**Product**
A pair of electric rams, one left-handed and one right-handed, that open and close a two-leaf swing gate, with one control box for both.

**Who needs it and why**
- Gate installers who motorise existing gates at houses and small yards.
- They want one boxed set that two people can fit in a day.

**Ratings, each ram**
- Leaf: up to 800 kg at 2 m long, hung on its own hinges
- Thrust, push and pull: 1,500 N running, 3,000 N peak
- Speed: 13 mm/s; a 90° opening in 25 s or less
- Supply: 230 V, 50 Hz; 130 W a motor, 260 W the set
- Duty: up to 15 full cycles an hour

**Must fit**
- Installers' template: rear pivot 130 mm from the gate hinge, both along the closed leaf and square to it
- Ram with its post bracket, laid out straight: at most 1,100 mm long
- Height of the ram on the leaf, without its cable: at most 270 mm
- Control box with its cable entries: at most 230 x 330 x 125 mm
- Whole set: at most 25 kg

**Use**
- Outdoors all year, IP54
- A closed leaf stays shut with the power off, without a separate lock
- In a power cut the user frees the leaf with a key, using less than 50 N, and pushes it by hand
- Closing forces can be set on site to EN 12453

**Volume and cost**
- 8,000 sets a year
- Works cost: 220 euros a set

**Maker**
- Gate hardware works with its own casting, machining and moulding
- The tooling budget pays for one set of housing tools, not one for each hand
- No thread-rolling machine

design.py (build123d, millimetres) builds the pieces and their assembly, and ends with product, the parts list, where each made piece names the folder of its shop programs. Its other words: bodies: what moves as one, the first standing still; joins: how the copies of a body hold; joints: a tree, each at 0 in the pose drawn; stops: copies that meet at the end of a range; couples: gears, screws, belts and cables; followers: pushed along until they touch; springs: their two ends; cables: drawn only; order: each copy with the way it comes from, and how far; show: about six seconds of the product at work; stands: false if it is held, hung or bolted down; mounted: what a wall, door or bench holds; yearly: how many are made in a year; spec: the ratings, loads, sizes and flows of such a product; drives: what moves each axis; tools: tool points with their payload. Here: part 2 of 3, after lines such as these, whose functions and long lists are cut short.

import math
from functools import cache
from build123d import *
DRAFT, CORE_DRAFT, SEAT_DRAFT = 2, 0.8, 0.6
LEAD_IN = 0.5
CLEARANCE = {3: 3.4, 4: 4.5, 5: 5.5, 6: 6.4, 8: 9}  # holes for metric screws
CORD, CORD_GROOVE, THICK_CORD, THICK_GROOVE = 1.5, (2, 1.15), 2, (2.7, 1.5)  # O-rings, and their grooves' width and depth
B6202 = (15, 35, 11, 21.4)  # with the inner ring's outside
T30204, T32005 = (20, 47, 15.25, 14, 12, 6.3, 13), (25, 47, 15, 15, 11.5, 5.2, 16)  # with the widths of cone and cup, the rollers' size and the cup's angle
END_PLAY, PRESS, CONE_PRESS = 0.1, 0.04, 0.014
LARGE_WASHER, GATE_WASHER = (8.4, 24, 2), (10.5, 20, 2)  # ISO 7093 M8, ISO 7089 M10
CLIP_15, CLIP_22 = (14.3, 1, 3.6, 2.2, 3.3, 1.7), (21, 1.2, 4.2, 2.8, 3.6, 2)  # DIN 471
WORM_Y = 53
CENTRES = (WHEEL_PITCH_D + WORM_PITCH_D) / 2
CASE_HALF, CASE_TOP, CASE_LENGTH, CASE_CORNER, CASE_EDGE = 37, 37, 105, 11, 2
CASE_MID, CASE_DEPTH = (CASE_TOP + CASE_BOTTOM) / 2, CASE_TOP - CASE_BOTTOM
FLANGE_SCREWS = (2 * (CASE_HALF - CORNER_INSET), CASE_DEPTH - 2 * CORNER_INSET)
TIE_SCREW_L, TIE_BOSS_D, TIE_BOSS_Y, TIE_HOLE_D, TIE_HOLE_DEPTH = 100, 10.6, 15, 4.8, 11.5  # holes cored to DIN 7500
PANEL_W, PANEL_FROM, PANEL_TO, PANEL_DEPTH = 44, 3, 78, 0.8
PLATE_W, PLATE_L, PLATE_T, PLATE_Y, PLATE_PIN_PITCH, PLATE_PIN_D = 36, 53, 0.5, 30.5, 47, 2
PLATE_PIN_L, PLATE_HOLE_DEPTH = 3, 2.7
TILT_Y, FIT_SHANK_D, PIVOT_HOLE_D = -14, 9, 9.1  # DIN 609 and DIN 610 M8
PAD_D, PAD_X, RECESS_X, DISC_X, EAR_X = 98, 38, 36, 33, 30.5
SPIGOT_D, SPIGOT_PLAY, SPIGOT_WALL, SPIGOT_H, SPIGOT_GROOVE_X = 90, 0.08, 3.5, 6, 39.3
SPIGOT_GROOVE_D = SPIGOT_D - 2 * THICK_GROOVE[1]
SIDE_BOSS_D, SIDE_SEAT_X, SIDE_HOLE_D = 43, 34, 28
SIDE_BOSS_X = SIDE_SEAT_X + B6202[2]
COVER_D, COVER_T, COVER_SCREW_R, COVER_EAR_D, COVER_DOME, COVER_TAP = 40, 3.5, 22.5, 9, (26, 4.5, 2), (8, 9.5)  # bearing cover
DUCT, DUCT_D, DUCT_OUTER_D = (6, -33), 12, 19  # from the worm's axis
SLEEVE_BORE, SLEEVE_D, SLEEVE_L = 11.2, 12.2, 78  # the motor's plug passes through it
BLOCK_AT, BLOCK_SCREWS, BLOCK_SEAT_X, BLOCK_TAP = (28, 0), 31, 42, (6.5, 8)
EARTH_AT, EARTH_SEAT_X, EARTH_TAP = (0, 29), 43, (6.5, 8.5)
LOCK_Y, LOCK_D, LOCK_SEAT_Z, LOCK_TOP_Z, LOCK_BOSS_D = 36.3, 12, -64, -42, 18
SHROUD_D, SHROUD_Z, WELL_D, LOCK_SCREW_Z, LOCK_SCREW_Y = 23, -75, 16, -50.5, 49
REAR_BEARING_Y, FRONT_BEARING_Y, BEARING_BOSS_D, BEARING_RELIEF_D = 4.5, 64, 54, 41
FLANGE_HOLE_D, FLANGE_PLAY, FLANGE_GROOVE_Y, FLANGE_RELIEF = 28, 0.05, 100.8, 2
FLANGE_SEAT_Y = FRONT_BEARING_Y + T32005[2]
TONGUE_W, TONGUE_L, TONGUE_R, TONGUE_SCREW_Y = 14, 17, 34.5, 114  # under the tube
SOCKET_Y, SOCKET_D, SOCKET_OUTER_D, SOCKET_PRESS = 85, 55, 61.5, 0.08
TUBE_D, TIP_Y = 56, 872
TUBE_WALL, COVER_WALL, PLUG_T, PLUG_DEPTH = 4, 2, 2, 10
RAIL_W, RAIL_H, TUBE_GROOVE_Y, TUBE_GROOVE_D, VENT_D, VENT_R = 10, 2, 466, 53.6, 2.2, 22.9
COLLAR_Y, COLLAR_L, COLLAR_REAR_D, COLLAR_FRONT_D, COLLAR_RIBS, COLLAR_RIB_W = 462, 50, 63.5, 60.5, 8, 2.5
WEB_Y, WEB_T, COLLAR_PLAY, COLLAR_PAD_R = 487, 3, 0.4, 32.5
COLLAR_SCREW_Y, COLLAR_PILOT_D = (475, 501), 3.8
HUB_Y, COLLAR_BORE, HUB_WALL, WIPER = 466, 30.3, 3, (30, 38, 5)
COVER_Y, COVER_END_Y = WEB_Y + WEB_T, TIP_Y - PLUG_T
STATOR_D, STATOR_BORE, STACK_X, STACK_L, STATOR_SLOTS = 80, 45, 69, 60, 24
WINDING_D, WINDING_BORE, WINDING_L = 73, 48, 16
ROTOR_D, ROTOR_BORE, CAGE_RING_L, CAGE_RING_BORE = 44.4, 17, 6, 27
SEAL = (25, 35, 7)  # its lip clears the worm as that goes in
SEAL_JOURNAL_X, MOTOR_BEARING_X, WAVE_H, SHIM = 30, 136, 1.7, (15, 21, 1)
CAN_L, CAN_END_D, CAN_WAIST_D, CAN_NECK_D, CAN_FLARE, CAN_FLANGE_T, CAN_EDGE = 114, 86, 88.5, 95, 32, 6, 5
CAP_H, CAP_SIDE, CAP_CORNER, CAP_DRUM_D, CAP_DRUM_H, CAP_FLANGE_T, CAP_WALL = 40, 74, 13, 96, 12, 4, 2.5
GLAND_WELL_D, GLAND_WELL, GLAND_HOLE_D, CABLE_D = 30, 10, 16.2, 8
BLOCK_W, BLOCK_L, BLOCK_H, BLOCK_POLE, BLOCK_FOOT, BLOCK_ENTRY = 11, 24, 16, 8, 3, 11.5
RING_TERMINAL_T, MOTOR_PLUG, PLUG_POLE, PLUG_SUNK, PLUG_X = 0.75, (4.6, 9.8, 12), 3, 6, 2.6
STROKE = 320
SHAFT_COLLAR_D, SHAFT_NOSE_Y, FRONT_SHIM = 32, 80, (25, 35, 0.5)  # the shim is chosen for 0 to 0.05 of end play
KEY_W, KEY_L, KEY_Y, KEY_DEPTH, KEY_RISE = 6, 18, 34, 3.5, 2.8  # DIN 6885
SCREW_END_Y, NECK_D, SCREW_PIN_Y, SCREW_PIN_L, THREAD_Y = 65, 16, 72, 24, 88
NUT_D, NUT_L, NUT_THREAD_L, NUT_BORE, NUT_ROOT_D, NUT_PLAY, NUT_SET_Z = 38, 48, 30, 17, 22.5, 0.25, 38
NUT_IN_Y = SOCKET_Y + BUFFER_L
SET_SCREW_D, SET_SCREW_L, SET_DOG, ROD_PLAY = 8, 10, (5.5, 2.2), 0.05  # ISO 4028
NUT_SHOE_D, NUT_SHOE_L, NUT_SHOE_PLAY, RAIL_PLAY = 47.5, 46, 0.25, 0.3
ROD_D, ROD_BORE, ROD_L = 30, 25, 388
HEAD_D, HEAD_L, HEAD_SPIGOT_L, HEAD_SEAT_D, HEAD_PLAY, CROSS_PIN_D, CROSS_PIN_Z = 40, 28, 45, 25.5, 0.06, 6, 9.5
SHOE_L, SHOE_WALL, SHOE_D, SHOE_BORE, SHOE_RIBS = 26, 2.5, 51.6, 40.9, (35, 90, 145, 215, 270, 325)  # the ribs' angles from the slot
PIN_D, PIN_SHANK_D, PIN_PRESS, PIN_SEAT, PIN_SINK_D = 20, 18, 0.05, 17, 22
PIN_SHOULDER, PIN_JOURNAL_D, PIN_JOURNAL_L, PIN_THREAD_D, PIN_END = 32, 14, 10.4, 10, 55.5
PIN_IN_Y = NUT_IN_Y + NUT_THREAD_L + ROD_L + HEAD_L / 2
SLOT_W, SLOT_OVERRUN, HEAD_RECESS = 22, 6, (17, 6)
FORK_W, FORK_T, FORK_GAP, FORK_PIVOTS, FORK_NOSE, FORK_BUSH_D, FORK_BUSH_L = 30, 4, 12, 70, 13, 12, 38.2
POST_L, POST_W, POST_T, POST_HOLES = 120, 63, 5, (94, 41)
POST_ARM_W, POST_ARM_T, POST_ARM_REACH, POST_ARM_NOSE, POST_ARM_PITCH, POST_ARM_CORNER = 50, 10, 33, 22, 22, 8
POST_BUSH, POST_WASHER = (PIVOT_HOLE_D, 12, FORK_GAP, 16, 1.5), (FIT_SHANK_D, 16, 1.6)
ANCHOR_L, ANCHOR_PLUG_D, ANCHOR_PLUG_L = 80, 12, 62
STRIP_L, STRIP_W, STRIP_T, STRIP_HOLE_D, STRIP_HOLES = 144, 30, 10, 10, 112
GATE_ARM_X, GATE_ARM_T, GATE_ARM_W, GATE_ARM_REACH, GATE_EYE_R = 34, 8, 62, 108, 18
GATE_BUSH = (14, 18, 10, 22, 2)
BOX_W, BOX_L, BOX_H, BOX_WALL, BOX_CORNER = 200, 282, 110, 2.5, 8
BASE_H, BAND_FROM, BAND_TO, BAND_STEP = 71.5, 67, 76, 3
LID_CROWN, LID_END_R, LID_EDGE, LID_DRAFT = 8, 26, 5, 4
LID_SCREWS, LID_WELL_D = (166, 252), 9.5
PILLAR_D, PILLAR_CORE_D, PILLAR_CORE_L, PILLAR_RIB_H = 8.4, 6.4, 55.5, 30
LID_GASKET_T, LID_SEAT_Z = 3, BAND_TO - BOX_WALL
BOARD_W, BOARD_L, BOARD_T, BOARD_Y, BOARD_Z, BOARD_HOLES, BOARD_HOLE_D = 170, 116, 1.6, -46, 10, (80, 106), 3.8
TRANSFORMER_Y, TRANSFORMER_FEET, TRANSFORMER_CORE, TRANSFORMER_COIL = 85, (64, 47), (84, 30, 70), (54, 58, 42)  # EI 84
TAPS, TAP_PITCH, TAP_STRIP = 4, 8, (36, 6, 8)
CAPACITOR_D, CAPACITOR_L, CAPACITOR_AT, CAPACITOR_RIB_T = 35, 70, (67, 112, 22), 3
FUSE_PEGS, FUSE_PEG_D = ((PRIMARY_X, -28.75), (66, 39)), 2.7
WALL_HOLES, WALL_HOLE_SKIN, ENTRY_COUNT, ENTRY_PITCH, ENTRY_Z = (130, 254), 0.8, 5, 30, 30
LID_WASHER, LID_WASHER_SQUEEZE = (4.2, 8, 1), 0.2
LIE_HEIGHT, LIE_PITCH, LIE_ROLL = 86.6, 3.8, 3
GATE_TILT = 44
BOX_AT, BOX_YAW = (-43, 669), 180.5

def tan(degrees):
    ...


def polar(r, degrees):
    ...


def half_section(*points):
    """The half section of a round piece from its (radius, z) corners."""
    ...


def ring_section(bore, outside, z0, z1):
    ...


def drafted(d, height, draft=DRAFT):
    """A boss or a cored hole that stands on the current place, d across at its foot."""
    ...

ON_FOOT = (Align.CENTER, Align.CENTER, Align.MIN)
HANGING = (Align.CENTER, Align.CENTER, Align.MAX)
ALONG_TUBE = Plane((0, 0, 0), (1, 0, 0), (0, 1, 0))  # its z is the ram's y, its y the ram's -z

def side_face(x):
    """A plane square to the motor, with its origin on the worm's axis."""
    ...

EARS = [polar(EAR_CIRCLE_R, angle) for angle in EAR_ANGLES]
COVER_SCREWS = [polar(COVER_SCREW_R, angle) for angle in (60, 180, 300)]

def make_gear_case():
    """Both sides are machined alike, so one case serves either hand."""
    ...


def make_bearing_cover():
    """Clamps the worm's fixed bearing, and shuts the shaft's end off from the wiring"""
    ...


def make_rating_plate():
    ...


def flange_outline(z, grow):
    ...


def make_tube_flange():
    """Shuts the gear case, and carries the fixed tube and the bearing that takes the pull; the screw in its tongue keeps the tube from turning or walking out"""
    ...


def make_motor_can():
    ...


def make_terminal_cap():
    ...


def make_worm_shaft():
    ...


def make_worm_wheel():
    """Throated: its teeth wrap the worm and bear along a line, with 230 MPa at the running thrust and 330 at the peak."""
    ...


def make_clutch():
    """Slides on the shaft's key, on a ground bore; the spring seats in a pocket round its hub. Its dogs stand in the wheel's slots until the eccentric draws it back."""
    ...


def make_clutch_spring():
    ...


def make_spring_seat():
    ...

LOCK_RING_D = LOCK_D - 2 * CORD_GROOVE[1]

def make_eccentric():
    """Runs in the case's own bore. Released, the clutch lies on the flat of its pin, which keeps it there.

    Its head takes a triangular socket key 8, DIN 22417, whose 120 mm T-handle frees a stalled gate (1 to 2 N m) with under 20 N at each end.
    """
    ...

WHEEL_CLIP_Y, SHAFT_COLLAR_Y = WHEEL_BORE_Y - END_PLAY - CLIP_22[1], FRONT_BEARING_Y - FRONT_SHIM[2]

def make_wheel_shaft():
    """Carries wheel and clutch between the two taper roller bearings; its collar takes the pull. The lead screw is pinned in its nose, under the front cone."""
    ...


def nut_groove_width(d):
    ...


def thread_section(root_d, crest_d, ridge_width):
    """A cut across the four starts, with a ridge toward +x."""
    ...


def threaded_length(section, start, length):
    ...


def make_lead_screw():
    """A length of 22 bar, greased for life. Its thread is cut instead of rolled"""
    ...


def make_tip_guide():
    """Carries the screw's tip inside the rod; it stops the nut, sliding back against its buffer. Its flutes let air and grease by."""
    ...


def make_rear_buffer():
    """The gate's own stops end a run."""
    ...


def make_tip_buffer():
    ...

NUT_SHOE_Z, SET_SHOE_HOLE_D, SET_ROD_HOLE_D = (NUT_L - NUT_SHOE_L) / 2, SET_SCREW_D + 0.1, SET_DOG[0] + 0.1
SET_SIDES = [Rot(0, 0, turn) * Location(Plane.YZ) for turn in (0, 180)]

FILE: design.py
NUT_SHOE_HALVES = [(Pos(0, 0, NUT_SET_Z), NUT_SHOE_Z + NUT_SHOE_L - NUT_SET_Z), (Pos(0, 0, NUT_SET_Z) * Rot(180, 0, 0), NUT_SET_Z - NUT_SHOE_Z)]


def make_drive_nut():
    """The rod stands in its plain socket and pushes on the floor; two dog-point screws clock it and take the pull."""
    r, socket = NUT_D / 2, (ROD_D + ROD_PLAY) / 2
    with BuildPart() as nut:
        revolve(half_section((0, 0), (r - LEAD_IN, 0), (r, LEAD_IN), (r, NUT_L - LEAD_IN), (r - LEAD_IN, NUT_L), (socket + LEAD_IN, NUT_L), (socket, NUT_L - LEAD_IN), (socket, NUT_THREAD_L), (0, NUT_THREAD_L)), Axis.Z)
        add(threaded_length(thread_section(NUT_BORE, NUT_ROOT_D, nut_groove_width), -1, NUT_THREAD_L + 2), mode=Mode.SUBTRACT)
        with Locations(Plane.YZ * Pos(0, NUT_SET_Z)):
            Cylinder(SET_SCREW_D / 2, NUT_D + 2, mode=Mode.SUBTRACT)
    return nut.part


def nut_shoe_half(length):
    """From the parting plane, where it is widest outside and narrowest in its bore and its grooves."""
    with BuildPart(mode=Mode.PRIVATE) as half:
        add(drafted(NUT_D + 2 * SHOE_WALL + 0.4, length, SEAT_DRAFT))
        with BuildSketch():
            Circle(NUT_SHOE_D / 2)
            Rectangle(RAIL_W + RAIL_PLAY, TUBE_D, mode=Mode.SUBTRACT)
        extrude(amount=length, taper=SEAT_DRAFT)
        add(drafted(NUT_D + NUT_SHOE_PLAY, length, -SEAT_DRAFT), mode=Mode.SUBTRACT)
    return half.part


def make_nut_shoe():
    """Runs in the fixed tube, and with the collar's bore takes the offset drive pin's bending. Its two grooves straddle the tube's rails and take the screw's torque, bearing in the plane of the set screws."""
    with BuildPart() as shoe:
        for place, length in NUT_SHOE_HALVES:
            add(place * nut_shoe_half(length))
        with Locations(*[side * Pos(0, NUT_SET_Z, NUT_D / 2 - 1) for side in SET_SIDES]):
            add(drafted(SET_SHOE_HOLE_D, 6, -1), mode=Mode.SUBTRACT)
    return shoe.part


def ribbed_sleeve(d, over_ribs, length, angles):
    with BuildPart(mode=Mode.PRIVATE) as sleeve:
        add(drafted(d, length, SEAT_DRAFT))
        with BuildSketch():
            with Locations(*[Rot(0, 0, angle) * Pos(over_ribs / 2 - 3, 0) for angle in angles]):
                RectangleRounded(6, 3, 1)
        extrude(amount=length, taper=SEAT_DRAFT)
    return sleeve.part


def rod_seat_outline():
    """(radius, z) of the bored seat for the head's spigot, from its mouth."""
    seat, floor = HEAD_SEAT_D / 2, ROD_L - HEAD_SPIGOT_L - 1
    return [(seat + 0.3, ROD_L), (seat, ROD_L - 0.3), (seat, floor), (ROD_BORE / 2, floor - 2)]


def make_push_rod():
    r, bore = ROD_D / 2, ROD_BORE / 2
    with BuildPart() as rod:
        revolve(half_section((bore, 0), (r - LEAD_IN, 0), (r, LEAD_IN), (r, ROD_L), *rod_seat_outline()), Axis.Z)
        with Locations(Plane.XZ * Pos(0, ROD_L - CROSS_PIN_Z)):
            Cylinder(CROSS_PIN_D / 2, ROD_D + 2, mode=Mode.SUBTRACT)
        # for the dogs of the nut's screws, drilled in one jig with the cross hole
        with Locations(Plane.YZ * Pos(0, NUT_SET_Z - NUT_THREAD_L)):
            Cylinder(SET_ROD_HOLE_D / 2, ROD_D + 2, mode=Mode.SUBTRACT)
    return rod.part


def head_outline():
    """(radius, z) from the spigot's end; z = 0 on the drive pin."""
    spigot, r, shoulder = (HEAD_SEAT_D - HEAD_PLAY) / 2, HEAD_D / 2, -HEAD_L / 2
    return [(spigot - 1, shoulder - HEAD_SPIGOT_L), (spigot, shoulder - HEAD_SPIGOT_L + 1), (spigot, shoulder), (r - LEAD_IN, shoulder), (r, shoulder + LEAD_IN), (r, -shoulder - 1), (r - 1, -shoulder)]


def make_rod_head():
    outline = head_outline()
    with BuildPart() as head:
        revolve(half_section((0, outline[0][1]), *outline, (0, outline[-1][1])), Axis.Z)
        with Locations((0, 0, outline[0][1])):  # room for the bolt in the screw's tip
            Cylinder(HEAD_RECESS[0] / 2, HEAD_RECESS[1], align=ON_FOOT, mode=Mode.SUBTRACT)
        with Locations(Plane.YZ):
            Cylinder(PIN_SHANK_D / 2, HEAD_D + 2, mode=Mode.SUBTRACT)
        with Locations(Plane.YZ.offset(PIN_SEAT)):
            Cylinder(PIN_SINK_D / 2, HEAD_D / 2, align=ON_FOOT, mode=Mode.SUBTRACT)
        with Locations(Plane.XZ * Pos(0, -HEAD_L / 2 - CROSS_PIN_Z)):
            Cylinder(CROSS_PIN_D / 2, ROD_D, mode=Mode.SUBTRACT)
    return head.part


def make_head_shoe():
    """Its ribs carry the rod's head in the cover tube; the drive pin holds it."""
    with BuildPart() as shoe:
        with Locations((0, 0, -SHOE_L / 2)):
            add(ribbed_sleeve(HEAD_D + 2 * SHOE_WALL + 0.6, SHOE_D, SHOE_L, SHOE_RIBS))
            add(drafted(SHOE_BORE, SHOE_L, SEAT_DRAFT), mode=Mode.SUBTRACT)
        with Locations(Plane.YZ.offset(HEAD_D / 2 - 4)):
            add(drafted(PIN_D + 0.1, 10, -1), mode=Mode.SUBTRACT)
    return shoe.part


PIN_RELIEF_D, PIN_RELIEF_L = 7.8, 2.5


def pin_outline():
    """(radius, z) from the pressed end; z = 0 on the rod's axis."""
    shank, r, journal, thread, step = (PIN_SHANK_D + PIN_PRESS) / 2, PIN_D / 2, PIN_JOURNAL_D / 2 - 0.03, PIN_THREAD_D / 2, PIN_SHOULDER + PIN_JOURNAL_L
    return [(shank - LEAD_IN, -PIN_SEAT), (shank, 1.5 - PIN_SEAT), (shank, PIN_SEAT), (r, PIN_SEAT), (r, PIN_SHOULDER), (journal, PIN_SHOULDER), (journal, step - 0.3), (journal - 0.3, step),
            (thread, step), (thread, PIN_END - 1), (thread - 1, PIN_END)]


def make_drive_pin():
    step = PIN_SHOULDER + PIN_JOURNAL_L
    with BuildPart() as pin:
        revolve(half_section((0, -PIN_SEAT), *pin_outline(), (0, PIN_END)), Axis.Z)
        revolve(ring_section(PIN_RELIEF_D, PIN_THREAD_D + 1, step, step + PIN_RELIEF_L), Axis.Z, mode=Mode.SUBTRACT)
    return pin.part


# ================================================================ tubes


def tube_bore():
    """The extruded tube's bore, with two rails that keep the nut from turning"""
    r = TUBE_D / 2 - TUBE_WALL
    with BuildSketch() as rails:
        Rectangle(RAIL_W, TUBE_D)
        Circle(r - RAIL_H, mode=Mode.SUBTRACT)
    with BuildSketch() as bore:
        Circle(r)
        add(rails.sketch, mode=Mode.SUBTRACT)
    return bore.sketch


def make_fixed_tube():
    r, spigot = TUBE_D / 2, (SOCKET_D + SOCKET_PRESS) / 2
    with BuildPart() as tube:
        revolve(half_section((0, SOCKET_Y), (spigot - LEAD_IN, SOCKET_Y), (spigot, SOCKET_Y + 1.5), (spigot, CASE_LENGTH), (r, CASE_LENGTH + 1), (r, WEB_Y), (0, WEB_Y)), Axis.Z)
        extrude(tube_bore(), amount=WEB_Y, mode=Mode.SUBTRACT)
        revolve(ring_section(TUBE_GROOVE_D, TUBE_D + 1, TUBE_GROOVE_Y, TUBE_GROOVE_Y + THICK_GROOVE[0]), Axis.Z, mode=Mode.SUBTRACT)  # O-ring under the collar
        for d, y in ((6, TONGUE_SCREW_Y), (COLLAR_PILOT_D, COLLAR_SCREW_Y[0])):
            with Locations(Pos(0, 0, y) * Rot(-90, 0, 0)):
                Cylinder(d / 2, TUBE_D, align=ON_FOOT, mode=Mode.SUBTRACT)
    return tube.part


SLOT_END_Y = PIN_IN_Y + STROKE + SLOT_OVERRUN  # between the gate's stops the pin stays 25 mm or more from both ends of the slot


def make_cover_tube():
    """The drive pin runs in its slot, which looks down on the gate; drilled on both sides to serve either hand."""
    with BuildPart() as tube:
        revolve(ring_section(TUBE_D - 2 * COVER_WALL, TUBE_D, COVER_Y, COVER_END_Y), Axis.Z)
        with BuildSketch(Plane.YZ):
            with Locations((0, (COVER_Y + SLOT_END_Y) / 2)):
                SlotCenterToCenter(SLOT_END_Y - COVER_Y, SLOT_W, rotation=90)
        extrude(amount=TUBE_D, mode=Mode.SUBTRACT)
        with Locations(Plane.XZ * Pos(0, COLLAR_SCREW_Y[1])):
            Cylinder(COLLAR_PILOT_D / 2, TUBE_D + 2, mode=Mode.SUBTRACT)
    return tube.part


HUB_WAIST_Y = (HUB_Y + COVER_Y) / 2


def make_collar():
    """Joins the two tubes; its hub, inside the fixed tube, is the rod's bearing, and a rim inside the cover tube holds the wiper. An O-ring shuts its mouth; the screw's room breathes and drains into the cover tube."""
    front, slip, lean = COLLAR_Y + COLLAR_L, (TUBE_D + COLLAR_PLAY) / 2, COLLAR_L / 2 * tan(SEAT_DRAFT)
    hub, seat, wiper, nose = COLLAR_BORE / 2 + HUB_WALL, COLLAR_BORE / 2, WIPER[1] / 2, COVER_Y + WIPER[2] + 0.5
    flare = (COVER_Y - HUB_WAIST_Y) * tan(SEAT_DRAFT)
    with BuildPart() as collar:
        revolve(half_section((slip + lean + LEAD_IN, COLLAR_Y), (COLLAR_REAR_D / 2, COLLAR_Y), (COLLAR_FRONT_D / 2, front), (slip + lean, front), (slip, COVER_Y), (wiper + 2.6, COVER_Y),
                             (wiper + 2.4, nose), (wiper + 0.3, nose), (wiper, nose - LEAD_IN), (wiper, COVER_Y), (seat + flare, COVER_Y), (seat, HUB_WAIST_Y), (seat + flare, HUB_Y + LEAD_IN), (seat + flare + LEAD_IN, HUB_Y), (hub - lean, HUB_Y),
                             (hub, WEB_Y), (slip, WEB_Y), (slip + lean, COLLAR_Y + 1)), Axis.Z)
        with BuildSketch(Plane.XY.offset(COLLAR_Y)):
            with PolarLocations(COLLAR_REAR_D / 2 - 1, COLLAR_RIBS):
                RectangleRounded(1.9, COLLAR_RIB_W + 1, 0.7)
        extrude(amount=COLLAR_L, taper=SEAT_DRAFT)
        # one vent lies lowest on either hand
        with Locations(*[(way * VENT_R, 0, WEB_Y) for way in (-1, 1)]):
            Cylinder(VENT_D / 2, WEB_T, align=ON_FOOT, mode=Mode.SUBTRACT)
        # flat pad for the two screws
        with BuildSketch(Plane.XY.offset(COLLAR_Y)):
            with Locations((0, COLLAR_PAD_R - 1.4)):
                Rectangle(12, 3.2)
        extrude(amount=COLLAR_L, taper=SEAT_DRAFT)
        for y in COLLAR_SCREW_Y:
            with Locations(Pos(0, slip - 1, y) * Rot(-90, 0, 0)):
                add(drafted(CLEARANCE[5], 6, -1), mode=Mode.SUBTRACT)
    return collar.part


def make_end_plug():
    r, skirt = TUBE_D / 2, TUBE_D / 2 - COVER_WALL
    with BuildPart() as plug:
        revolve(half_section((0, 0), (skirt - 2, 0), (skirt - 1.8, -PLUG_DEPTH), (skirt - 0.6, -PLUG_DEPTH), (skirt + 0.4, 2 - PLUG_DEPTH), (skirt + 0.5, 0), (r, 0), (r - 0.1, PLUG_T - 0.7), (r - 0.8, PLUG_T), (0, PLUG_T)), Axis.Z)
    return plug.part


# ================================================================ brackets


def make_fork():
    """A flat bar bent round the tilt bolt's bush; the post bolt crosses its two legs."""
    end = -FORK_PIVOTS - FORK_NOSE
    with BuildPart() as fork:
        with BuildSketch():
            for width, mode in ((FORK_GAP + 2 * FORK_T, Mode.ADD), (FORK_GAP, Mode.SUBTRACT)):
                Circle(width / 2, mode=mode)
                Rectangle(width, -end, align=(Align.CENTER, Align.MAX), mode=mode)
        extrude(amount=FORK_W / 2, both=True)
        with Locations(Plane.YZ * Pos(-FORK_PIVOTS, 0)):
            Cylinder(PIVOT_HOLE_D / 2, 2 * FORK_W, mode=Mode.SUBTRACT)
    return fork.part


def make_fork_bush():
    with BuildPart() as bush:
        revolve(ring_section(PIVOT_HOLE_D, FORK_BUSH_D, -FORK_BUSH_L / 2, FORK_BUSH_L / 2), Axis.Z)
    return bush.part


def make_post_bush():
    """Turns, greased, on the post bolt's plain shank"""
    return make_flanged_bush(POST_BUSH)


def make_post_plate():
    with BuildPart() as plate:
        with BuildSketch():
            RectangleRounded(POST_L, POST_W, 2.5)
            with GridLocations(*POST_HOLES, 2, 2):
                Circle(CLEARANCE[8] / 2, mode=Mode.SUBTRACT)
        extrude(amount=POST_T)
    return plate.part


def make_post_arm():
    """Its foot, on y = 0, is welded to the plate; two holes give a choice of mounting offset."""
    with BuildPart() as arm:
        with BuildSketch() as flat:
            Rectangle(POST_ARM_W, POST_ARM_REACH + POST_ARM_NOSE, align=(Align.CENTER, Align.MIN))
            fillet(flat.vertices().group_by(Axis.Y)[-1], POST_ARM_CORNER)
            with Locations((0, POST_ARM_REACH)):
                with GridLocations(POST_ARM_PITCH, 1, 2, 1):
                    Circle(POST_BUSH[1] / 2, mode=Mode.SUBTRACT)
        extrude(amount=POST_ARM_T)
    return arm.part


def make_gate_strip():
    with BuildPart() as strip:
        with BuildSketch():
            Rectangle(STRIP_L, STRIP_W)
            with GridLocations(STRIP_HOLES, 1, 2, 1):
                Circle(STRIP_HOLE_D / 2, mode=Mode.SUBTRACT)
        extrude(amount=STRIP_T)
    return strip.part


def make_gate_arm():
    top, knee = GATE_ARM_REACH + STRIP_T, GATE_ARM_REACH - 20
    with BuildPart() as arm:
        with BuildSketch():
            with BuildLine():
                a, b = polar(GATE_EYE_R, -9), polar(GATE_EYE_R, 189)
                ThreePointArc(a, (0, -GATE_EYE_R), b)
                Polyline(b, (-GATE_ARM_W / 2, knee), (-GATE_ARM_W / 2, top), (GATE_ARM_W / 2, top), (GATE_ARM_W / 2, knee), a)
            make_face()
            Circle(GATE_BUSH[1] / 2, mode=Mode.SUBTRACT)
        extrude(amount=GATE_ARM_T)
    return arm.part


# ================================================================ control box

RIM_W, RIM_L = BOX_W - 2 * BOX_WALL, BOX_L - 2 * BOX_WALL
BOARD_BOSSES = [(x * BOARD_HOLES[0], BOARD_Y + y * BOARD_HOLES[1] / 2) for x in (-1, 0, 1) for y in (-1, 1)]
# mains, two motors, lamp with lock and safety edge: square to the drafted end wall, z outward
ENTRY_Y = -RIM_L / 2 + (BASE_H - ENTRY_Z) * tan(DRAFT)
ENTRIES = [Pos((k - (ENTRY_COUNT - 1) / 2) * ENTRY_PITCH, ENTRY_Y, ENTRY_Z) * Rot(90 + DRAFT, 0, 0) for k in range(ENTRY_COUNT)]
TRANSFORMER_BOSSES = [(x * TRANSFORMER_FEET[0] / 2, TRANSFORMER_Y + y * TRANSFORMER_FEET[1] / 2) for x in (-1, 1) for y in (-1, 1)]


def base_body(inset):
    lean = (BASE_H - inset) * tan(DRAFT)
    with BuildPart(mode=Mode.PRIVATE) as body:
        with BuildSketch(Plane.XY.offset(inset)):
            RectangleRounded(RIM_W - 2 * (inset + lean), RIM_L - 2 * (inset + lean), BOX_CORNER + 0.5 - inset - lean)
        extrude(amount=BASE_H - inset, taper=-DRAFT)
        fillet(body.faces().sort_by(Axis.Z)[0].edges(), 3.5 - inset)
    return body.part


@cache
def box_base_moulding():
    with BuildPart() as inside:
        # pillars for the lid's screws, tied to the end walls
        with Locations((0, 0, 1)):
            with GridLocations(*LID_SCREWS, 2, 2):
                add(drafted(PILLAR_D + 2 * (BASE_H - 1) * tan(SEAT_DRAFT), BASE_H - 1, SEAT_DRAFT))
        with BuildSketch(Plane.XY.offset(PILLAR_RIB_H)):
            with GridLocations(LID_SCREWS[0], LID_SCREWS[1] + 14, 2, 2):
                Rectangle(1.2, 10)
        extrude(amount=1 - PILLAR_RIB_H, taper=-SEAT_DRAFT)
        with Locations(*[(*at, 1) for at in BOARD_BOSSES + TRANSFORMER_BOSSES]):
            add(drafted(7.4, BOARD_Z - 1, 1))
        # slotted ribs for the capacitors' studs
        x, y, z = CAPACITOR_AT
        with BuildSketch(Plane.XY.offset(1)):
            with Locations((-x, y), (x, y)):
                Rectangle(30, CAPACITOR_RIB_T, align=(Align.CENTER, Align.MIN))
        extrude(amount=z + 10, taper=SEAT_DRAFT)
        with BuildSketch(Plane.XZ.offset(-y - 5)):
            with Locations((-x, z), (x, z)):
                Circle(4.25)
                Polygon((-4.25, 0), (4.25, 0), (4.7, 12), (-4.7, 12), align=None)
        extrude(amount=6, mode=Mode.SUBTRACT)
    with BuildPart() as room:
        add(base_body(BOX_WALL))
        add(inside.part, mode=Mode.SUBTRACT)
    with BuildPart() as base:
        add(base_body(0))
        add(room.part, mode=Mode.SUBTRACT)
        with Locations((0, 0, BASE_H)):
            with GridLocations(*LID_SCREWS, 2, 2):
                add(drafted(PILLAR_D, LID_SEAT_Z - BASE_H))
        with Locations(Pos(0, 0, LID_SEAT_Z) * Rot(180, 0, 0)):
            with GridLocations(*LID_SCREWS, 2, 2):
                add(drafted(3.4, 15.5, SEAT_DRAFT), mode=Mode.SUBTRACT)
        # the pillars are cored from the back
        with GridLocations(*LID_SCREWS, 2, 2):
            add(drafted(PILLAR_CORE_D, PILLAR_CORE_L, SEAT_DRAFT), mode=Mode.SUBTRACT)
        with Locations(*[Pos(*at, BOARD_Z) * Rot(180, 0, 0) for at in BOARD_BOSSES + TRANSFORMER_BOSSES]):
            add(drafted(2.8, BOARD_Z - 1.5, SEAT_DRAFT), mode=Mode.SUBTRACT)
        # knock-outs for the wall screws in the back
        with GridLocations(*WALL_HOLES, 2, 2):
            add(drafted(CLEARANCE[4], BOX_WALL - WALL_HOLE_SKIN, 3), mode=Mode.SUBTRACT)
    return base.part


def make_box_base():
    with BuildPart() as base:
        add(box_base_moulding())
        with Locations(*ENTRIES):  # for the glands, in the end that is lowest on the wall
            Cylinder(GLAND_HOLE_D / 2, 4 * BOX_WALL, mode=Mode.SUBTRACT)
    return base.part


def lid_dome(inset):
    half_w, half_l, foot = BOX_W / 2 - BAND_STEP - inset, BOX_L / 2 - BAND_STEP - inset, LID_SEAT_Z - bool(inset)
    top, shoulder = BOX_H - inset, BOX_H - LID_CROWN - inset
    lean = lambda z: (z - LID_SEAT_Z) * tan(LID_DRAFT)
    with BuildPart(mode=Mode.PRIVATE) as dome:
        with BuildSketch(Plane.YZ) as side:
            with BuildLine():
                ThreePointArc((lean(shoulder) - half_l, shoulder), (0, top), (half_l - lean(shoulder), shoulder))
                Polyline((half_l - lean(shoulder), shoulder), (half_l - lean(foot), foot), (lean(foot) - half_l, foot), (lean(shoulder) - half_l, shoulder))
            make_face()
            fillet(side.vertices().group_by(Axis.Y)[-1], LID_END_R - inset)
        extrude(amount=half_w + 1, both=True)
        with BuildSketch(Plane.XZ):
            Polygon((lean(foot) - half_w, foot), (half_w - lean(foot), foot), (half_w - lean(top + 1), top + 1), (lean(top + 1) - half_w, top + 1), align=None)
        extrude(amount=BOX_L, both=True, mode=Mode.INTERSECT)
        fillet([e for e in dome.edges() if abs(e.center().X) > half_w / 2 and e.center().Z > foot + 0.1], LID_EDGE - inset)
    return dome.part


def make_box_lid():
    with BuildPart() as room:
        add(lid_dome(BOX_WALL))
        with Locations((0, 0, LID_SEAT_Z - 2)):
            with GridLocations(*LID_SCREWS, 2, 2):
                add(drafted(LID_WELL_D + 3.6, BOX_H - LID_SEAT_Z, -1), mode=Mode.SUBTRACT)
    with BuildPart() as lid:
        with BuildSketch(Plane.XY.offset(BAND_FROM)):
            RectangleRounded(BOX_W, BOX_L, BOX_CORNER + BOX_WALL)
        extrude(amount=BAND_TO - BAND_FROM, taper=1)
        fillet(lid.faces().sort_by(Axis.Z)[-1].edges(), 1)
        add(lid_dome(0))
        with BuildSketch(Plane.XY.offset(BAND_FROM)):
            RectangleRounded(RIM_W + 0.8, RIM_L + 0.8, BOX_CORNER + 0.5)
        extrude(amount=LID_SEAT_Z - BAND_FROM, taper=1, mode=Mode.SUBTRACT)
        add(room.part, mode=Mode.SUBTRACT)
        with Locations((0, 0, BAND_TO)):
            with GridLocations(*LID_SCREWS, 2, 2):
                add(drafted(LID_WELL_D - 0.5, BOX_H - BAND_TO, -1), mode=Mode.SUBTRACT)
                Cylinder(CLEARANCE[4] / 2, 2 * BOX_WALL + 2, mode=Mode.SUBTRACT)
    return lid.part


def lid_gasket_shape():
    with BuildSketch() as gasket:
        RectangleRounded(RIM_W + 0.4, RIM_L + 0.4, BOX_CORNER + 0.5)
        RectangleRounded(RIM_W - 6, RIM_L - 6, BOX_CORNER - 2.5, mode=Mode.SUBTRACT)
    return gasket.sketch


def make_lid_gasket():
    with BuildPart() as gasket:
        extrude(lid_gasket_shape(), amount=LID_GASKET_T)
    return gasket.part


def make_control_board():
    with BuildPart() as board:
        with BuildSketch():
            Rectangle(BOARD_W, BOARD_L)
            with GridLocations(*BOARD_HOLES, 3, 2):
                Circle(BOARD_HOLE_D / 2, mode=Mode.SUBTRACT)
            with Locations(*FUSE_PEGS):
                Circle(FUSE_PEG_D / 2, mode=Mode.SUBTRACT)
        extrude(amount=BOARD_T)
    return board.part


# ================================================================ bought parts


def hexagon(across, z, height):
    with BuildPart(mode=Mode.PRIVATE) as prism:
        r, edge = across / 2 / math.cos(math.radians(30)), min(0.06 * across, height / 4)
        revolve(half_section((0, z), (across / 2, z), (r + 0.01, z + edge), (r + 0.01, z + height - edge), (across / 2, z + height), (0, z + height)), Axis.Z)
        with BuildSketch(Plane.XY.offset(z)):
            RegularPolygon(r + 0.005, 6)
        extrude(amount=height, mode=Mode.INTERSECT)
    return prism.part


def shank(d, length, point=None):
    tip = (0.1 * d, point) if point else (0.38 * d, 0.12 * d)
    return half_section((0, -length), (tip[0], -length), (d / 2, tip[1] - length), (d / 2, 0), (0, 0))


def hex_socket(across, top, depth):
    with BuildPart(mode=Mode.PRIVATE) as socket:
        with BuildSketch(Plane.XY.offset(top)):
            RegularPolygon(across / 2, 6, major_radius=False)
        extrude(amount=-depth)
    return socket.part


def make_cap_screw(d, length):
    """ISO 4762"""
    r = {4: 7, 5: 8.5, 6: 10}[d] / 2
    with BuildPart() as screw:
        revolve(shank(d, length), Axis.Z)
        revolve(half_section((0, 0), (r, 0), (r, 0.9 * d), (r - 0.08 * d, d), (0, d)), Axis.Z)
        add(hex_socket(d - 1, d, 0.55 * d), mode=Mode.SUBTRACT)
    return screw.part


def make_countersunk_screw(d, length):
    """ISO 10642"""
    with BuildPart() as screw:
        revolve(shank(d, length), Axis.Z)
        revolve(half_section((0, 0), (1.12 * d, 0), (d / 2, -0.62 * d), (0, -0.62 * d)), Axis.Z)
        add(hex_socket(0.6 * d, 0, 0.44 * d), mode=Mode.SUBTRACT)
    return screw.part


def make_pan_screw(d, length, tapping=False):
    """ISO 7045, or the tapping screw with the same head"""
    head, high = {3: (5.6, 2.4), 3.5: (6.6, 2.9), 4: (8, 3.1), 4.2: (8, 3.5), 4.8: (9.1, 4), 5: (9.5, 3.7)}[d]
    with BuildPart() as screw:
        revolve(shank(d, length, 0.8 * d if tapping else None), Axis.Z)
        Cylinder(head / 2, high, align=ON_FOOT)
        fillet(screw.edges().sort_by(Axis.Z)[-1], 0.55 * high)
        with Locations((0, 0, high)):
            for turn in (0, 90):
                Box(0.5 * head, 0.11 * head, 0.6 * high, rotation=(0, 0, turn), align=HANGING, mode=Mode.SUBTRACT)
    return screw.part


def make_set_screw():
    """ISO 4028, with a dog point"""
    with BuildPart() as screw:
        revolve(ring_section(0, SET_SCREW_D, SET_DOG[1] - SET_SCREW_L, 0), Axis.Z)
        revolve(ring_section(0, SET_DOG[0], -SET_SCREW_L, 0), Axis.Z)
        add(hex_socket(SET_SCREW_D / 2, 0, 3), mode=Mode.SUBTRACT)
    return screw.part


def make_fitted_bolt(length, plain):
    """DIN 609 or DIN 610 M8, with a ground shank"""
    with BuildPart() as bolt:
        revolve(shank(8, length), Axis.Z)
        revolve(half_section((0, 0), (FIT_SHANK_D / 2, 0), (FIT_SHANK_D / 2, 0.3 - plain), (FIT_SHANK_D / 2 - 0.3, -plain), (0, -plain)), Axis.Z)
        add(hexagon(13, 0, 5.3))
    return bolt.part


def make_bolt(length, point=None):
    """ISO 4017 M8, or a coach screw with the same head"""
    with BuildPart() as bolt:
        revolve(shank(8, length, point), Axis.Z)
        add(hexagon(13, 0, 5.3))
    return bolt.part


def make_nut(nylon):
    """M8: ISO 7040 with its nylon ring, or ISO 4032"""
    with BuildPart() as nut:
        add(hexagon(13, 0, 6.8))
        if nylon:
            revolve(half_section((0, 6.8), (6.1, 6.8), (6.1, 8.3), (5.2, 9.2), (0, 9.2)), Axis.Z)
        Cylinder(8 / 2, 30, mode=Mode.SUBTRACT)
    return nut.part


def make_dome_nut():
    """DIN 1587 M10"""
    with BuildPart() as nut:
        Cylinder(7.6, 20, align=ON_FOOT)
        fillet(nut.edges().sort_by(Axis.Z)[-1], 7.3)
        add(hexagon(16, 0, 8))
        Cylinder(PIN_THREAD_D / 2, 12, align=ON_FOOT, mode=Mode.SUBTRACT)
    return nut.part


def make_washer(bore, outside, thickness):
    with BuildPart() as washer:
        revolve(ring_section(bore, outside, 0, thickness), Axis.Z)
    return washer.part


def ball_radius(size):
    return 0.15 * (size[1] - size[0])


def make_inner_ring(size):
    with BuildPart() as ring:
        revolve(ring_section(size[0], size[3], 0, size[2]), Axis.Z)
        with Locations((0, 0, size[2] / 2)):
            Torus((size[0] + size[1]) / 4, ball_radius(size) + 0.02, mode=Mode.SUBTRACT)
    return ring.part


def make_outer_ring(size):
    """With its row of balls, and its seals, which stand back from the faces."""
    inner, r, width = size[3] / 2 + 0.3, size[1] / 2, size[2]
    with BuildPart() as ring:
        revolve(half_section((inner, 0.4), (r - 3.2, 0.4), (r - 3.2, 0), (r - 0.3, 0), (r, 0.3), (r, width - 0.3), (r - 0.3, width), (r - 3.2, width), (r - 3.2, width - 0.4), (inner, width - 0.4)), Axis.Z)
        with Locations((0, 0, width / 2)):
            Torus((size[0] + size[1]) / 4, ball_radius(size))
    return ring.part


def make_shaft_circlip(size):
    groove, thickness, lug, width, gap, hole = size
    inner, across = groove / 2, gap / 2 + hole
    with BuildPart() as ring:
        with BuildSketch():
            with Locations((0, 0.2 * width)):
                Circle(inner + 0.8 * width)
            with Locations((-across, -0.6 * inner), (across, -0.6 * inner)):
                Rectangle(2 * hole, inner + lug, align=(Align.CENTER, Align.MAX))
            Circle(inner + lug, mode=Mode.INTERSECT)
            Circle(inner, mode=Mode.SUBTRACT)
            Rectangle(gap, inner + 2 * lug, align=(Align.CENTER, Align.MAX), mode=Mode.SUBTRACT)
            down = math.sqrt((inner + lug - hole) ** 2 - across**2)
            with Locations((-across, -down), (across, -down)):
                Circle(hole / 2, mode=Mode.SUBTRACT)
        extrude(amount=thickness)
    return ring.part


def cup_race(size, z):
    """The radius of a taper roller bearing's cup at z from its back."""
    return size[1] / 2 - 1.4 - (size[4] - z) * tan(size[6])


def make_cup(size):
    r, width = size[1] / 2, size[4]
    with BuildPart() as cup:
        revolve(half_section((cup_race(size, 0), 0), (r - 0.6, 0), (r, 0.6), (r, width), (cup_race(size, width), width)), Axis.Z)
    return cup.part


def make_cone(size):
    """With its rollers and cage as one ring; z = 0 at the cup's back."""
    bore, back, front, low, high = size[0] / 2, size[2], size[2] - size[3], 2, size[4] + 0.8
    small, large = cup_race(size, low) - 0.03, cup_race(size, high) - 0.03
    with BuildPart() as cone:
        revolve(half_section((bore, front), (small - size[5] + 0.8, front), (small - size[5] + 0.8, low + 1), (small, low), (large, high), (large - size[5] + 1.5, high + 1), (large - size[5] + 1.5, back),
                             (bore + 0.6, back), (bore, back - 0.6)), Axis.Z)
    return cone.part


def make_wave_washer():
    wave = (WAVE_H - 0.4) / 2
    rims = [Edge.make_spline([(*polar(d / 2, a), wave + wave * math.cos(math.radians(3 * a))) for a in range(0, 360, 10)], periodic=True) for d in (29, 34.6)]
    with BuildPart() as washer:
        extrude(Face.make_surface_from_curves(*rims), amount=0.4, dir=(0, 0, 1))
    return washer.part


def make_lip_seal(size):
    """The open side with the lip is at +z; the rubber coat is 0.3 over its bore's size."""
    r, h, w = size[0] / 2, (size[1] + 0.3 - size[0]) / 2, size[2]
    case = [(0.93, 0), (1, 0.1), (1, 0.9), (0.93, 1), (0.76, 1), (0.72, 0.95), (0.72, 0.28)]
    lip = [(0.3, 0.28), (0.25, 0.42), (0.4, 0.6), (0.4, 0.72), (0.36, 0.88), (0.3, 0.95), (0.23, 0.95), (0, 0.72), (0.205, 0.28), (0.22, 0)]
    with BuildPart() as seal:
        revolve(half_section(*[(r + a * h, b * w) for a, b in case + lip]), Axis.Z)
    return seal.part


def make_flanged_bush(size):
    bore, outside, length, flange, thickness = size
    r, end = (outside + PRESS) / 2, thickness - length
    with BuildPart() as bush:
        revolve(half_section((bore / 2, end), (r - 0.3, end), (r, end + 0.8), (r, 0), (flange / 2, 0), (flange / 2, thickness), (bore / 2, thickness)), Axis.Z)
    return bush.part


def make_o_ring(bore, cord):
    with BuildPart() as ring:
        Torus((bore + cord) / 2, cord / 2)
    return ring.part


def make_flange_ring():
    """The O-ring as it lies round the tube flange, with its middle on z = 0."""
    path = flange_outline(0, FLANGE_PLAY - CORD_GROOVE[1] / 2).wire()
    with BuildPart() as ring:
        with BuildSketch(Plane(path @ 0, z_dir=path % 0)):
            Circle(CORD / 2)
        sweep(path=path)
    return ring.part


def make_lead_sleeve():
    with BuildPart() as sleeve:
        revolve(ring_section(SLEEVE_BORE, SLEEVE_D, -SLEEVE_L / 2, SLEEVE_L / 2), Axis.Z)
    return sleeve.part


def make_parallel_key():
    with BuildPart() as key:
        with BuildSketch():
            SlotOverall(KEY_L, KEY_W)
        extrude(amount=KEY_W)
        chamfer(key.faces().sort_by(Axis.Z)[0].edges() + key.faces().sort_by(Axis.Z)[-1].edges(), 0.3)
    return key.part

def make_spring_pin(length):
    r, wall = CROSS_PIN_D / 2, 1.2
    with BuildPart() as pin:
        Cylinder(r, length, align=HANGING)
        chamfer(pin.edges().filter_by(GeomType.CIRCLE), 1.3, wall / 2)
        Cylinder(r - wall, length, align=HANGING, mode=Mode.SUBTRACT)
        with Locations((0, -r, 0)):
            Box(0.72, CROSS_PIN_D, length, align=HANGING, mode=Mode.SUBTRACT)
    return pin.part


def make_grooved_pin():
    with BuildPart() as pin:
        Cylinder(1.75, 1.2, align=ON_FOOT)
        fillet(pin.edges().sort_by(Axis.Z)[-1], 1.1)
        revolve(shank(PLATE_PIN_D, PLATE_PIN_L), Axis.Z)
    return pin.part


def make_stator():
    """The slotted stack; z = 0 at its inner end."""
    with BuildPart() as stator:
        with BuildSketch():
            Circle((STATOR_D + PRESS) / 2)
            Circle(STATOR_BORE / 2, mode=Mode.SUBTRACT)
            with PolarLocations(STATOR_BORE / 2 + 6.5, STATOR_SLOTS):
                Rectangle(10, 3.6, mode=Mode.SUBTRACT)
        extrude(amount=STACK_L)
    return stator.part


def make_winding():
    with BuildPart() as winding:
        for z in (-WINDING_L, STACK_L):
            revolve(ring_section(WINDING_BORE, WINDING_D, z, z + WINDING_L), Axis.Z)
        ends = winding.edges().filter_by(GeomType.CIRCLE).group_by(Axis.Z)
        fillet(ends[0] + ends[-1], 5)
        with BuildSketch():
            with PolarLocations(STATOR_BORE / 2 + 6.5, STATOR_SLOTS):
                Rectangle(9.6, 3.4)
        extrude(amount=STACK_L)
    return winding.part


def make_rotor():
    """Stack with the end rings of its cast cage."""
    r, bore, ring = ROTOR_D / 2, (ROTOR_BORE - PRESS) / 2, CAGE_RING_BORE / 2
    with BuildPart() as rotor:
        revolve(half_section((bore, 0), (ring, 0), (ring + 1, -CAGE_RING_L), (r - 2, -CAGE_RING_L), (r - 1, 0), (r, 0), (r, STACK_L), (r - 1, STACK_L), (r - 2, STACK_L + CAGE_RING_L),
                             (ring + 1, STACK_L + CAGE_RING_L), (ring, STACK_L), (bore, STACK_L)), Axis.Z)
    return rotor.part


def make_lock_cap():
    """Pushed into the key's well; z = 0 on the shroud's rim."""
    r = WELL_D / 2
    with BuildPart() as cap:
        revolve(half_section((0, 0), (r - 0.9, 0), (r - 0.9, 5), (r - 0.3, 5), (r + 0.2, 3.5), (r + 0.2, 0), (SHROUD_D / 2, 0), (SHROUD_D / 2, -0.8), (SHROUD_D / 2 - 0.7, -1.5), (0, -1.5)), Axis.Z)
    return cap.part


def motor_plug_section(press=0.0):
    """One cut corner keys it."""
    with BuildSketch() as section:
        Rectangle(MOTOR_PLUG[0] + press, MOTOR_PLUG[1] + press)
        chamfer(section.vertices().group_by(Axis.X)[-1].sort_by(Axis.Y)[-1], 1.2)
    return section.sketch


def make_motor_plug():
    with BuildPart() as plug:
        extrude(motor_plug_section(PRESS), amount=MOTOR_PLUG[2])
        with Locations((0, 0, MOTOR_PLUG[2])):
            with GridLocations(1, PLUG_POLE, 1, 3):
                Cylinder(1, 4, align=HANGING, mode=Mode.SUBTRACT)
    return plug.part


def make_terminal_block():
    """Three poles along y: the cable's cores enter from -x, and the motor's plug goes into the socket on top."""
    with BuildPart() as block:
        Box(BLOCK_W, BLOCK_L, BLOCK_H, align=ON_FOOT)
        with BuildSketch():
            SlotCenterToCenter(BLOCK_SCREWS, 7, rotation=90)
            with GridLocations(1, BLOCK_SCREWS, 1, 2):
                Circle(CLEARANCE[3] / 2, mode=Mode.SUBTRACT)
        extrude(amount=BLOCK_FOOT)
        with GridLocations(1, BLOCK_POLE, 1, 3):
            with Locations(Pos(-BLOCK_W / 2, 0, BLOCK_ENTRY) * Rot(0, 90, 0)):
                Cylinder(1.5, 4, align=ON_FOOT, mode=Mode.SUBTRACT)
            with Locations((-2.9, 0, BLOCK_H)):
                Cylinder(2.2, 1.5, align=HANGING, mode=Mode.SUBTRACT)
                Box(4, 0.8, 2.3, align=HANGING, mode=Mode.SUBTRACT)
        extrude(Pos(PLUG_X, 0, BLOCK_H) * motor_plug_section(), amount=-PLUG_SUNK, mode=Mode.SUBTRACT)
    return block.part


def make_ring_terminal():
    with BuildPart() as terminal:
        with BuildSketch():
            Circle(4)
            Rectangle(6.8, 2.8, align=(Align.MIN, Align.CENTER))
            Circle(4.3 / 2, mode=Mode.SUBTRACT)
        extrude(amount=RING_TERMINAL_T)
        with BuildSketch(Plane.YZ.offset(6.2)):
            with Locations((0, 1.65)):
                Circle(1.65)
                Circle(1, mode=Mode.SUBTRACT)
        extrude(amount=5)
    return terminal.part


GLAND_H, GLAND_THREAD_L = 19, 6


def make_gland():
    with BuildPart() as gland:
        add([hexagon(19, 0, 3.5), hexagon(19, 5, 9)])
        revolve(half_section((0, -GLAND_THREAD_L), (7.4, -GLAND_THREAD_L), (8, 0.6 - GLAND_THREAD_L), (8, 13), (9, 13), (9, 16), (6.5, GLAND_H), (0, GLAND_H)), Axis.Z)
        Cylinder(CABLE_D / 2 + 0.1, 3 * GLAND_H, mode=Mode.SUBTRACT)
    return gland.part


def make_gland_nut():
    with BuildPart() as nut:
        add(hexagon(19, 0, 2.8))
        Cylinder(8, 10, mode=Mode.SUBTRACT)
    return nut.part


def make_wall_plug():
    r = ANCHOR_PLUG_D / 2
    with BuildPart() as plug:
        revolve(half_section((4, 0), (r + 1, 0), (r + 1, 1.5), (r, 1.5), (r, 18), (r + 1.2, 36), (r - 0.5, ANCHOR_PLUG_L), (3.3, ANCHOR_PLUG_L), (3.3, 8), (4, 8)), Axis.Z)
        with Locations((0, 0, 16)):
            Box(2 * ANCHOR_PLUG_D, 1.2, ANCHOR_PLUG_L - 24, align=ON_FOOT, mode=Mode.SUBTRACT)
    return plug.part


def make_capacitor():
    with BuildPart() as case:
        Cylinder(CAPACITOR_D / 2, CAPACITOR_L, align=ON_FOOT)
        fillet(case.edges().filter_by(GeomType.CIRCLE), 1)
        with Locations((0, 0, CAPACITOR_L)):
            Cylinder(CAPACITOR_D / 2 - 2, 2, align=HANGING, mode=Mode.SUBTRACT)
        revolve(shank(8, 10), Axis.Z)
    return case.part


def make_transformer():
    with BuildPart() as transformer:
        Box(*TRANSFORMER_CORE, align=ON_FOOT)
        with BuildSketch(Plane.XZ):
            with Locations((0, TRANSFORMER_CORE[2] / 2)):
                RectangleRounded(TRANSFORMER_COIL[0], TRANSFORMER_COIL[2], 5)
        extrude(amount=TRANSFORMER_COIL[1] / 2, both=True)
        with BuildSketch():
            Rectangle(TRANSFORMER_CORE[0], TRANSFORMER_FEET[1] + 12)
            with GridLocations(*TRANSFORMER_FEET, 2, 2):
                Circle(BOARD_HOLE_D / 2, mode=Mode.SUBTRACT)
        extrude(amount=BOARD_T)
        # shrouded tabs of the motor taps
        with Locations((0, -TRANSFORMER_COIL[1] / 2, TRANSFORMER_CORE[2] / 2 + 12)):
            Box(*TAP_STRIP, align=(Align.CENTER, Align.MAX, Align.CENTER))
            with Locations((0, -TAP_STRIP[1], 0)):
                with GridLocations(TAP_PITCH, 1, TAPS, 1):
                    Box(6.5, 8, 3, mode=Mode.SUBTRACT)
    return transformer.part


# ================================================================ where the links lie


class Ram:
    """hand: the side of the motor; out: the stroke run; tilt and swing: the angles of fork and post bracket."""

    def __init__(self, number, side, hand, at, yaw, out, tilt, swing):
        self.number, self.side, self.hand, self.out, self.tilt, self.swing = number, side, hand, out, tilt, swing
        self.case = Pos(*at, LIE_HEIGHT) * Rot(0, 0, yaw) * Rot(-LIE_PITCH, 0, 0) * Rot(0, hand * LIE_ROLL, 0)
        self.tube = self.case * Location(ALONG_TUBE)
        self.slot = self.tube * Rot(0, 0, 90 * (1 + hand))
        self.worm = self.case * Location(Plane((0, WORM_Y, -CENTRES), (0, 0, 1), (hand, 0, 0)))
        self.can, self.cap = (self.case * Location(Plane((way * PAD_X, WORM_Y, -CENTRES), (0, way > 0, way < 0), (way, 0, 0))) for way in (hand, -hand))
        self.block = self.case * Location(Plane(self.under_cap(*BLOCK_AT, BLOCK_SEAT_X), (0, 1, 0), (-hand, 0, 0)))
        self.earth = self.case * Location(Plane(self.under_cap(*EARTH_AT, EARTH_SEAT_X), (0, -1, 0), (-hand, 0, 0)))
        self.gland = self.cap * Pos(0, 0, CAP_H - GLAND_WELL)
        self.lock = self.case * Pos(0, LOCK_Y, 0)
        self.cover = self.case * Location(Plane(self.under_cap(0, 0, SIDE_BOSS_X), (0, 1, 0), (-hand, 0, 0)))
        self.plate = self.case * Pos(0, PLATE_Y, CASE_TOP - PANEL_DEPTH)
        self.nut = self.slot * Pos(0, 0, NUT_IN_Y + out)
        self.head = self.slot * Pos(0, 0, PIN_IN_Y + out)
        self.pin = self.head * Rot(0, 90, 0)
        self.gate = self.case * Pos(0, PIN_IN_Y + out, 0) * Rot(GATE_TILT, 0, 0)
        self.gate_arm = self.gate * Location(Plane((-hand * GATE_ARM_X, 0, 0), (0, -hand, 0), (-hand, 0, 0)))
        self.eye = self.case * Pos(0, TILT_Y, 0)
        self.fork = self.eye * Rot(0, 0, tilt)
        self.post_bolt = self.fork * Pos(0, -FORK_PIVOTS, 0) * Rot(0, 90, 0)
        self.post_head = self.fork * Pos(0, -FORK_PIVOTS, 0) * Rot(0, 90 * hand, 0)
        post = self.fork * Pos(0, -FORK_PIVOTS, 0) * Rot(swing, 0, 0)
        self.post_arm = post * Location(Plane((POST_ARM_FACE, -POST_ARM_REACH, -hand * POST_ARM_PITCH / 2), (0, 0, 1), (-1, 0, 0)))
        self.post_plate = self.post_arm * Pos(0, 0, POST_ARM_T / 2) * Rot(90, 0, 0)

    def under_cap(self, along, up, x):
        """A point of the case's frame, from the worm's axis and toward the cap."""
        return (-self.hand * x, WORM_Y + along, up - CENTRES)

    def copy(self, piece):
        return f"{piece}-{self.number}"

    def copies(self, piece, count):
        return [f"{piece}-{(self.number - 1) * count + k}" for k in range(1, count + 1)]

    def link(self, name):
        return f"{self.side} {name}"


def on_z(z):
    return Pos(0, 0, z)


FLIP = Rot(180, 0, 0)
POST_ARM_FACE = FORK_GAP / 2 - POST_BUSH[4]
LEFT = Ram(1, "left", 1, (-201, -1), 0.4, 217, 84, -5)
RIGHT = Ram(2, "right", -1, (172, 39), 3.7, 262, 48, 90)
RAMS = (LEFT, RIGHT)
BOX = Pos(*BOX_AT, 0) * Rot(0, 0, BOX_YAW)
BOARD = BOX * Pos(0, BOARD_Y, BOARD_Z)
IN_GROOVE = on_z(SPIGOT_GROOVE_X + THICK_GROOVE[0] / 2 - PAD_X)
ANCHORS = [LEFT.post_plate * Pos(POST_HOLES[0] / 2, way * POST_HOLES[1] / 2) for way in (-1, 1)]
PLATE_BOLT = RIGHT.post_plate * Pos(POST_HOLES[0] / 2, -POST_HOLES[1] / 2)
CAPACITORS = [BOX * Pos(way * CAPACITOR_AT[0], *CAPACITOR_AT[1:]) * Rot(90, 0, 0) for way in (-1, 1)]


def grid(pitch_x, pitch_y, across=2, along=2):
    return GridLocations(pitch_x, pitch_y, across, along).local_locations


def collar_screw_seat(y):
    return Pos(0, COLLAR_PAD_R + 0.25 - (y - COLLAR_Y) * tan(SEAT_DRAFT), y) * Rot(-90, 0, 0)


if __name__ == "__main__":
    gear_case, rating_plate, tube_flange, motor_can, terminal_cap = make_gear_case(), make_rating_plate(), make_tube_flange(), make_motor_can(), make_terminal_cap()
    flange_ring, spigot_ring, lock_ring, collar_ring = make_flange_ring(), make_o_ring(SPIGOT_GROOVE_D - 0.4, THICK_CORD), make_o_ring(LOCK_RING_D - 0.3, CORD), make_o_ring(TUBE_GROOVE_D - 0.4, THICK_CORD)
    lead_sleeve, motor_plug, lip_seal, wiper = make_lead_sleeve(), make_motor_plug(), make_lip_seal(SEAL), make_lip_seal(WIPER)
    stator, winding, rotor, worm_shaft, wave_washer = make_stator(), make_winding(), make_rotor(), make_worm_shaft(), make_wave_washer()
    worm_wheel, clutch, clutch_spring, spring_seat, key = make_worm_wheel(), make_clutch(), make_clutch_spring(), make_spring_seat(), make_parallel_key()
    lead_screw, tip_guide, drive_nut, push_rod, rod_head = make_lead_screw(), make_tip_guide(), make_drive_nut(), make_push_rod(), make_rod_head()
    nut_shoe, head_shoe, drive_pin, spring_pin, plate_pin = make_nut_shoe(), make_head_shoe(), make_drive_pin(), make_spring_pin(ROD_D), make_grooved_pin()
    fixed_tube, cover_tube, collar, end_plug = make_fixed_tube(), make_cover_tube(), make_collar(), make_end_plug()
    wheel_shaft, screw_pin, rear_buffer, tip_buffer = make_wheel_shaft(), make_spring_pin(SCREW_PIN_L), make_rear_buffer(), make_tip_buffer()
    eccentric, lock_cap, bearing_cover = make_eccentric(), make_lock_cap(), make_bearing_cover()
    terminal_block, ring_terminal, gland, gland_nut = make_terminal_block(), make_ring_terminal(), make_gland(), make_gland_nut()
    fork, fork_bush, post_plate, post_arm, gate_strip, gate_arm = make_fork(), make_fork_bush(), make_post_plate(), make_post_arm(), make_gate_strip(), make_gate_arm()
    post_bush, gate_bush = make_post_bush(), make_flanged_bush(GATE_BUSH)
    inner, outer = make_inner_ring(B6202), make_outer_ring(B6202)
    cone, cup = ({size: make(size) for size in (T30204, T32005)} for make in (make_cone, make_cup))
    circlip = {size: make_shaft_circlip(size) for size in (CLIP_15, CLIP_22)}
    front_shim, shim, large_washer, gate_washer = make_washer(*FRONT_SHIM), make_washer(*SHIM), make_washer(*LARGE_WASHER), make_washer(*GATE_WASHER)
    flange_screw, can_screw, lock_screw, set_screw = make_countersunk_screw(5, TIE_SCREW_L), make_cap_screw(5, 12), make_cap_screw(5, 8), make_set_screw()
    tube_screw, cover_screw = make_cap_screw(6, 12), make_pan_screw(4, 10)
    cap_screw, collar_screw, block_screw, earth_screw = make_pan_screw(5, 10), make_pan_screw(4.8, 13, True), make_pan_screw(3, 8), make_pan_screw(4, 6)
    lid_screw, board_screw = make_pan_screw(4.2, 16, True), make_pan_screw(3.5, 9.5, True)
    tilt_bolt, post_bolt, short_bolt, coach_screw = make_fitted_bolt(60, 46.5), make_fitted_bolt(35, 20.5), make_bolt(16), make_bolt(ANCHOR_L, 8)
    lock_nut, plain_nut, dome_nut, wall_plug, capacitor = make_nut(True), make_nut(False), make_dome_nut(), make_wall_plug(), make_capacitor()
    lid_washer, post_washer = make_washer(*LID_WASHER), make_washer(*POST_WASHER)
    worm_bearings = (-SIDE_BOSS_X, MOTOR_BEARING_X)

    assembly = Compound(children=[
        *[ram.case * gear_case for ram in RAMS],  # Gear case
        *[ram.plate * rating_plate for ram in RAMS],  # Rating plate
        *[ram.plate * at * on_z(PLATE_T) * plate_pin for ram in RAMS for at in grid(1, PLATE_PIN_PITCH, 1)],  # Plate pin
        *[ram.tube * on_z(FLANGE_GROOVE_Y + CORD_GROOVE[0] / 2) * flange_ring for ram in RAMS],  # Flange ring
        *[ram.tube * tube_flange for ram in RAMS],  # Tube flange
        *[ram.tube * Pos(0, -CASE_MID, CASE_LENGTH) * at * flange_screw for ram in RAMS for at in grid(*FLANGE_SCREWS)],  # Flange screw
        *[face * IN_GROOVE * spigot_ring for ram in RAMS for face in (ram.can, ram.cap)],  # Spigot ring
        *[ram.case * Location(side_face(0)) * Pos(*DUCT) * lead_sleeve for ram in RAMS],  # Lead sleeve
        *[ram.can * motor_can for ram in RAMS],  # Motor can
        *[ram.can * Pos(*ear, CAN_FLANGE_T) * can_screw for ram in RAMS for ear in EARS],  # Can screw
        *[ram.worm * on_z(STACK_X) * stator for ram in RAMS],  # Stator
        *[ram.worm * on_z(STACK_X) * winding for ram in RAMS],  # Winding
        *[ram.worm * on_z(STACK_X) * rotor for ram in RAMS],  # Rotor
        *[ram.worm * worm_shaft for ram in RAMS],  # Worm shaft
        *[ram.worm * on_z(z) * inner for ram in RAMS for z in worm_bearings],  # Worm bearing inner
        *[ram.worm * on_z(z) * outer for ram in RAMS for z in worm_bearings],  # Worm bearing outer
        *[ram.worm * on_z(-SIDE_SEAT_X) * shim for ram in RAMS],  # Shim
        *[ram.worm * on_z(-SIDE_BOSS_X - CLIP_15[1]) * circlip[CLIP_15] for ram in RAMS],  # Worm circlip
        *[ram.cover * bearing_cover for ram in RAMS],  # Bearing cover
        *[ram.cover * Pos(*at, COVER_T) * cover_screw for ram in RAMS for at in COVER_SCREWS],  # Cover screw
        *[ram.worm * on_z(MOTOR_BEARING_X + B6202[2]) * wave_washer for ram in RAMS],  # Wave washer
        *[ram.worm * on_z(SIDE_SEAT_X + SEAL[2]) * FLIP * lip_seal for ram in RAMS],  # Lip seal
        *[ram.tube * lead_screw for ram in RAMS],  # Lead screw
        *[ram.tube * wheel_shaft for ram in RAMS],  # Wheel shaft
        *[ram.tube * Pos(SCREW_PIN_L / 2, 0, SCREW_PIN_Y) * Rot(0, 90, 0) * screw_pin for ram in RAMS],  # Screw pin
        *[ram.tube * on_z(REAR_BEARING_Y) * cone[T30204] for ram in RAMS],  # Rear bearing inner
        *[ram.tube * on_z(REAR_BEARING_Y) * cup[T30204] for ram in RAMS],  # Rear bearing outer
        *[ram.tube * on_z(FLANGE_SEAT_Y) * FLIP * cone[T32005] for ram in RAMS],  # Front bearing inner
        *[ram.tube * on_z(FLANGE_SEAT_Y) * FLIP * cup[T32005] for ram in RAMS],  # Front bearing outer
        *[ram.tube * on_z(SHAFT_COLLAR_Y) * front_shim for ram in RAMS],  # Front shim
        *[ram.tube * worm_wheel for ram in RAMS],  # Worm wheel
        *[ram.tube * on_z(WHEEL_CLIP_Y) * circlip[CLIP_22] for ram in RAMS],  # Wheel circlip
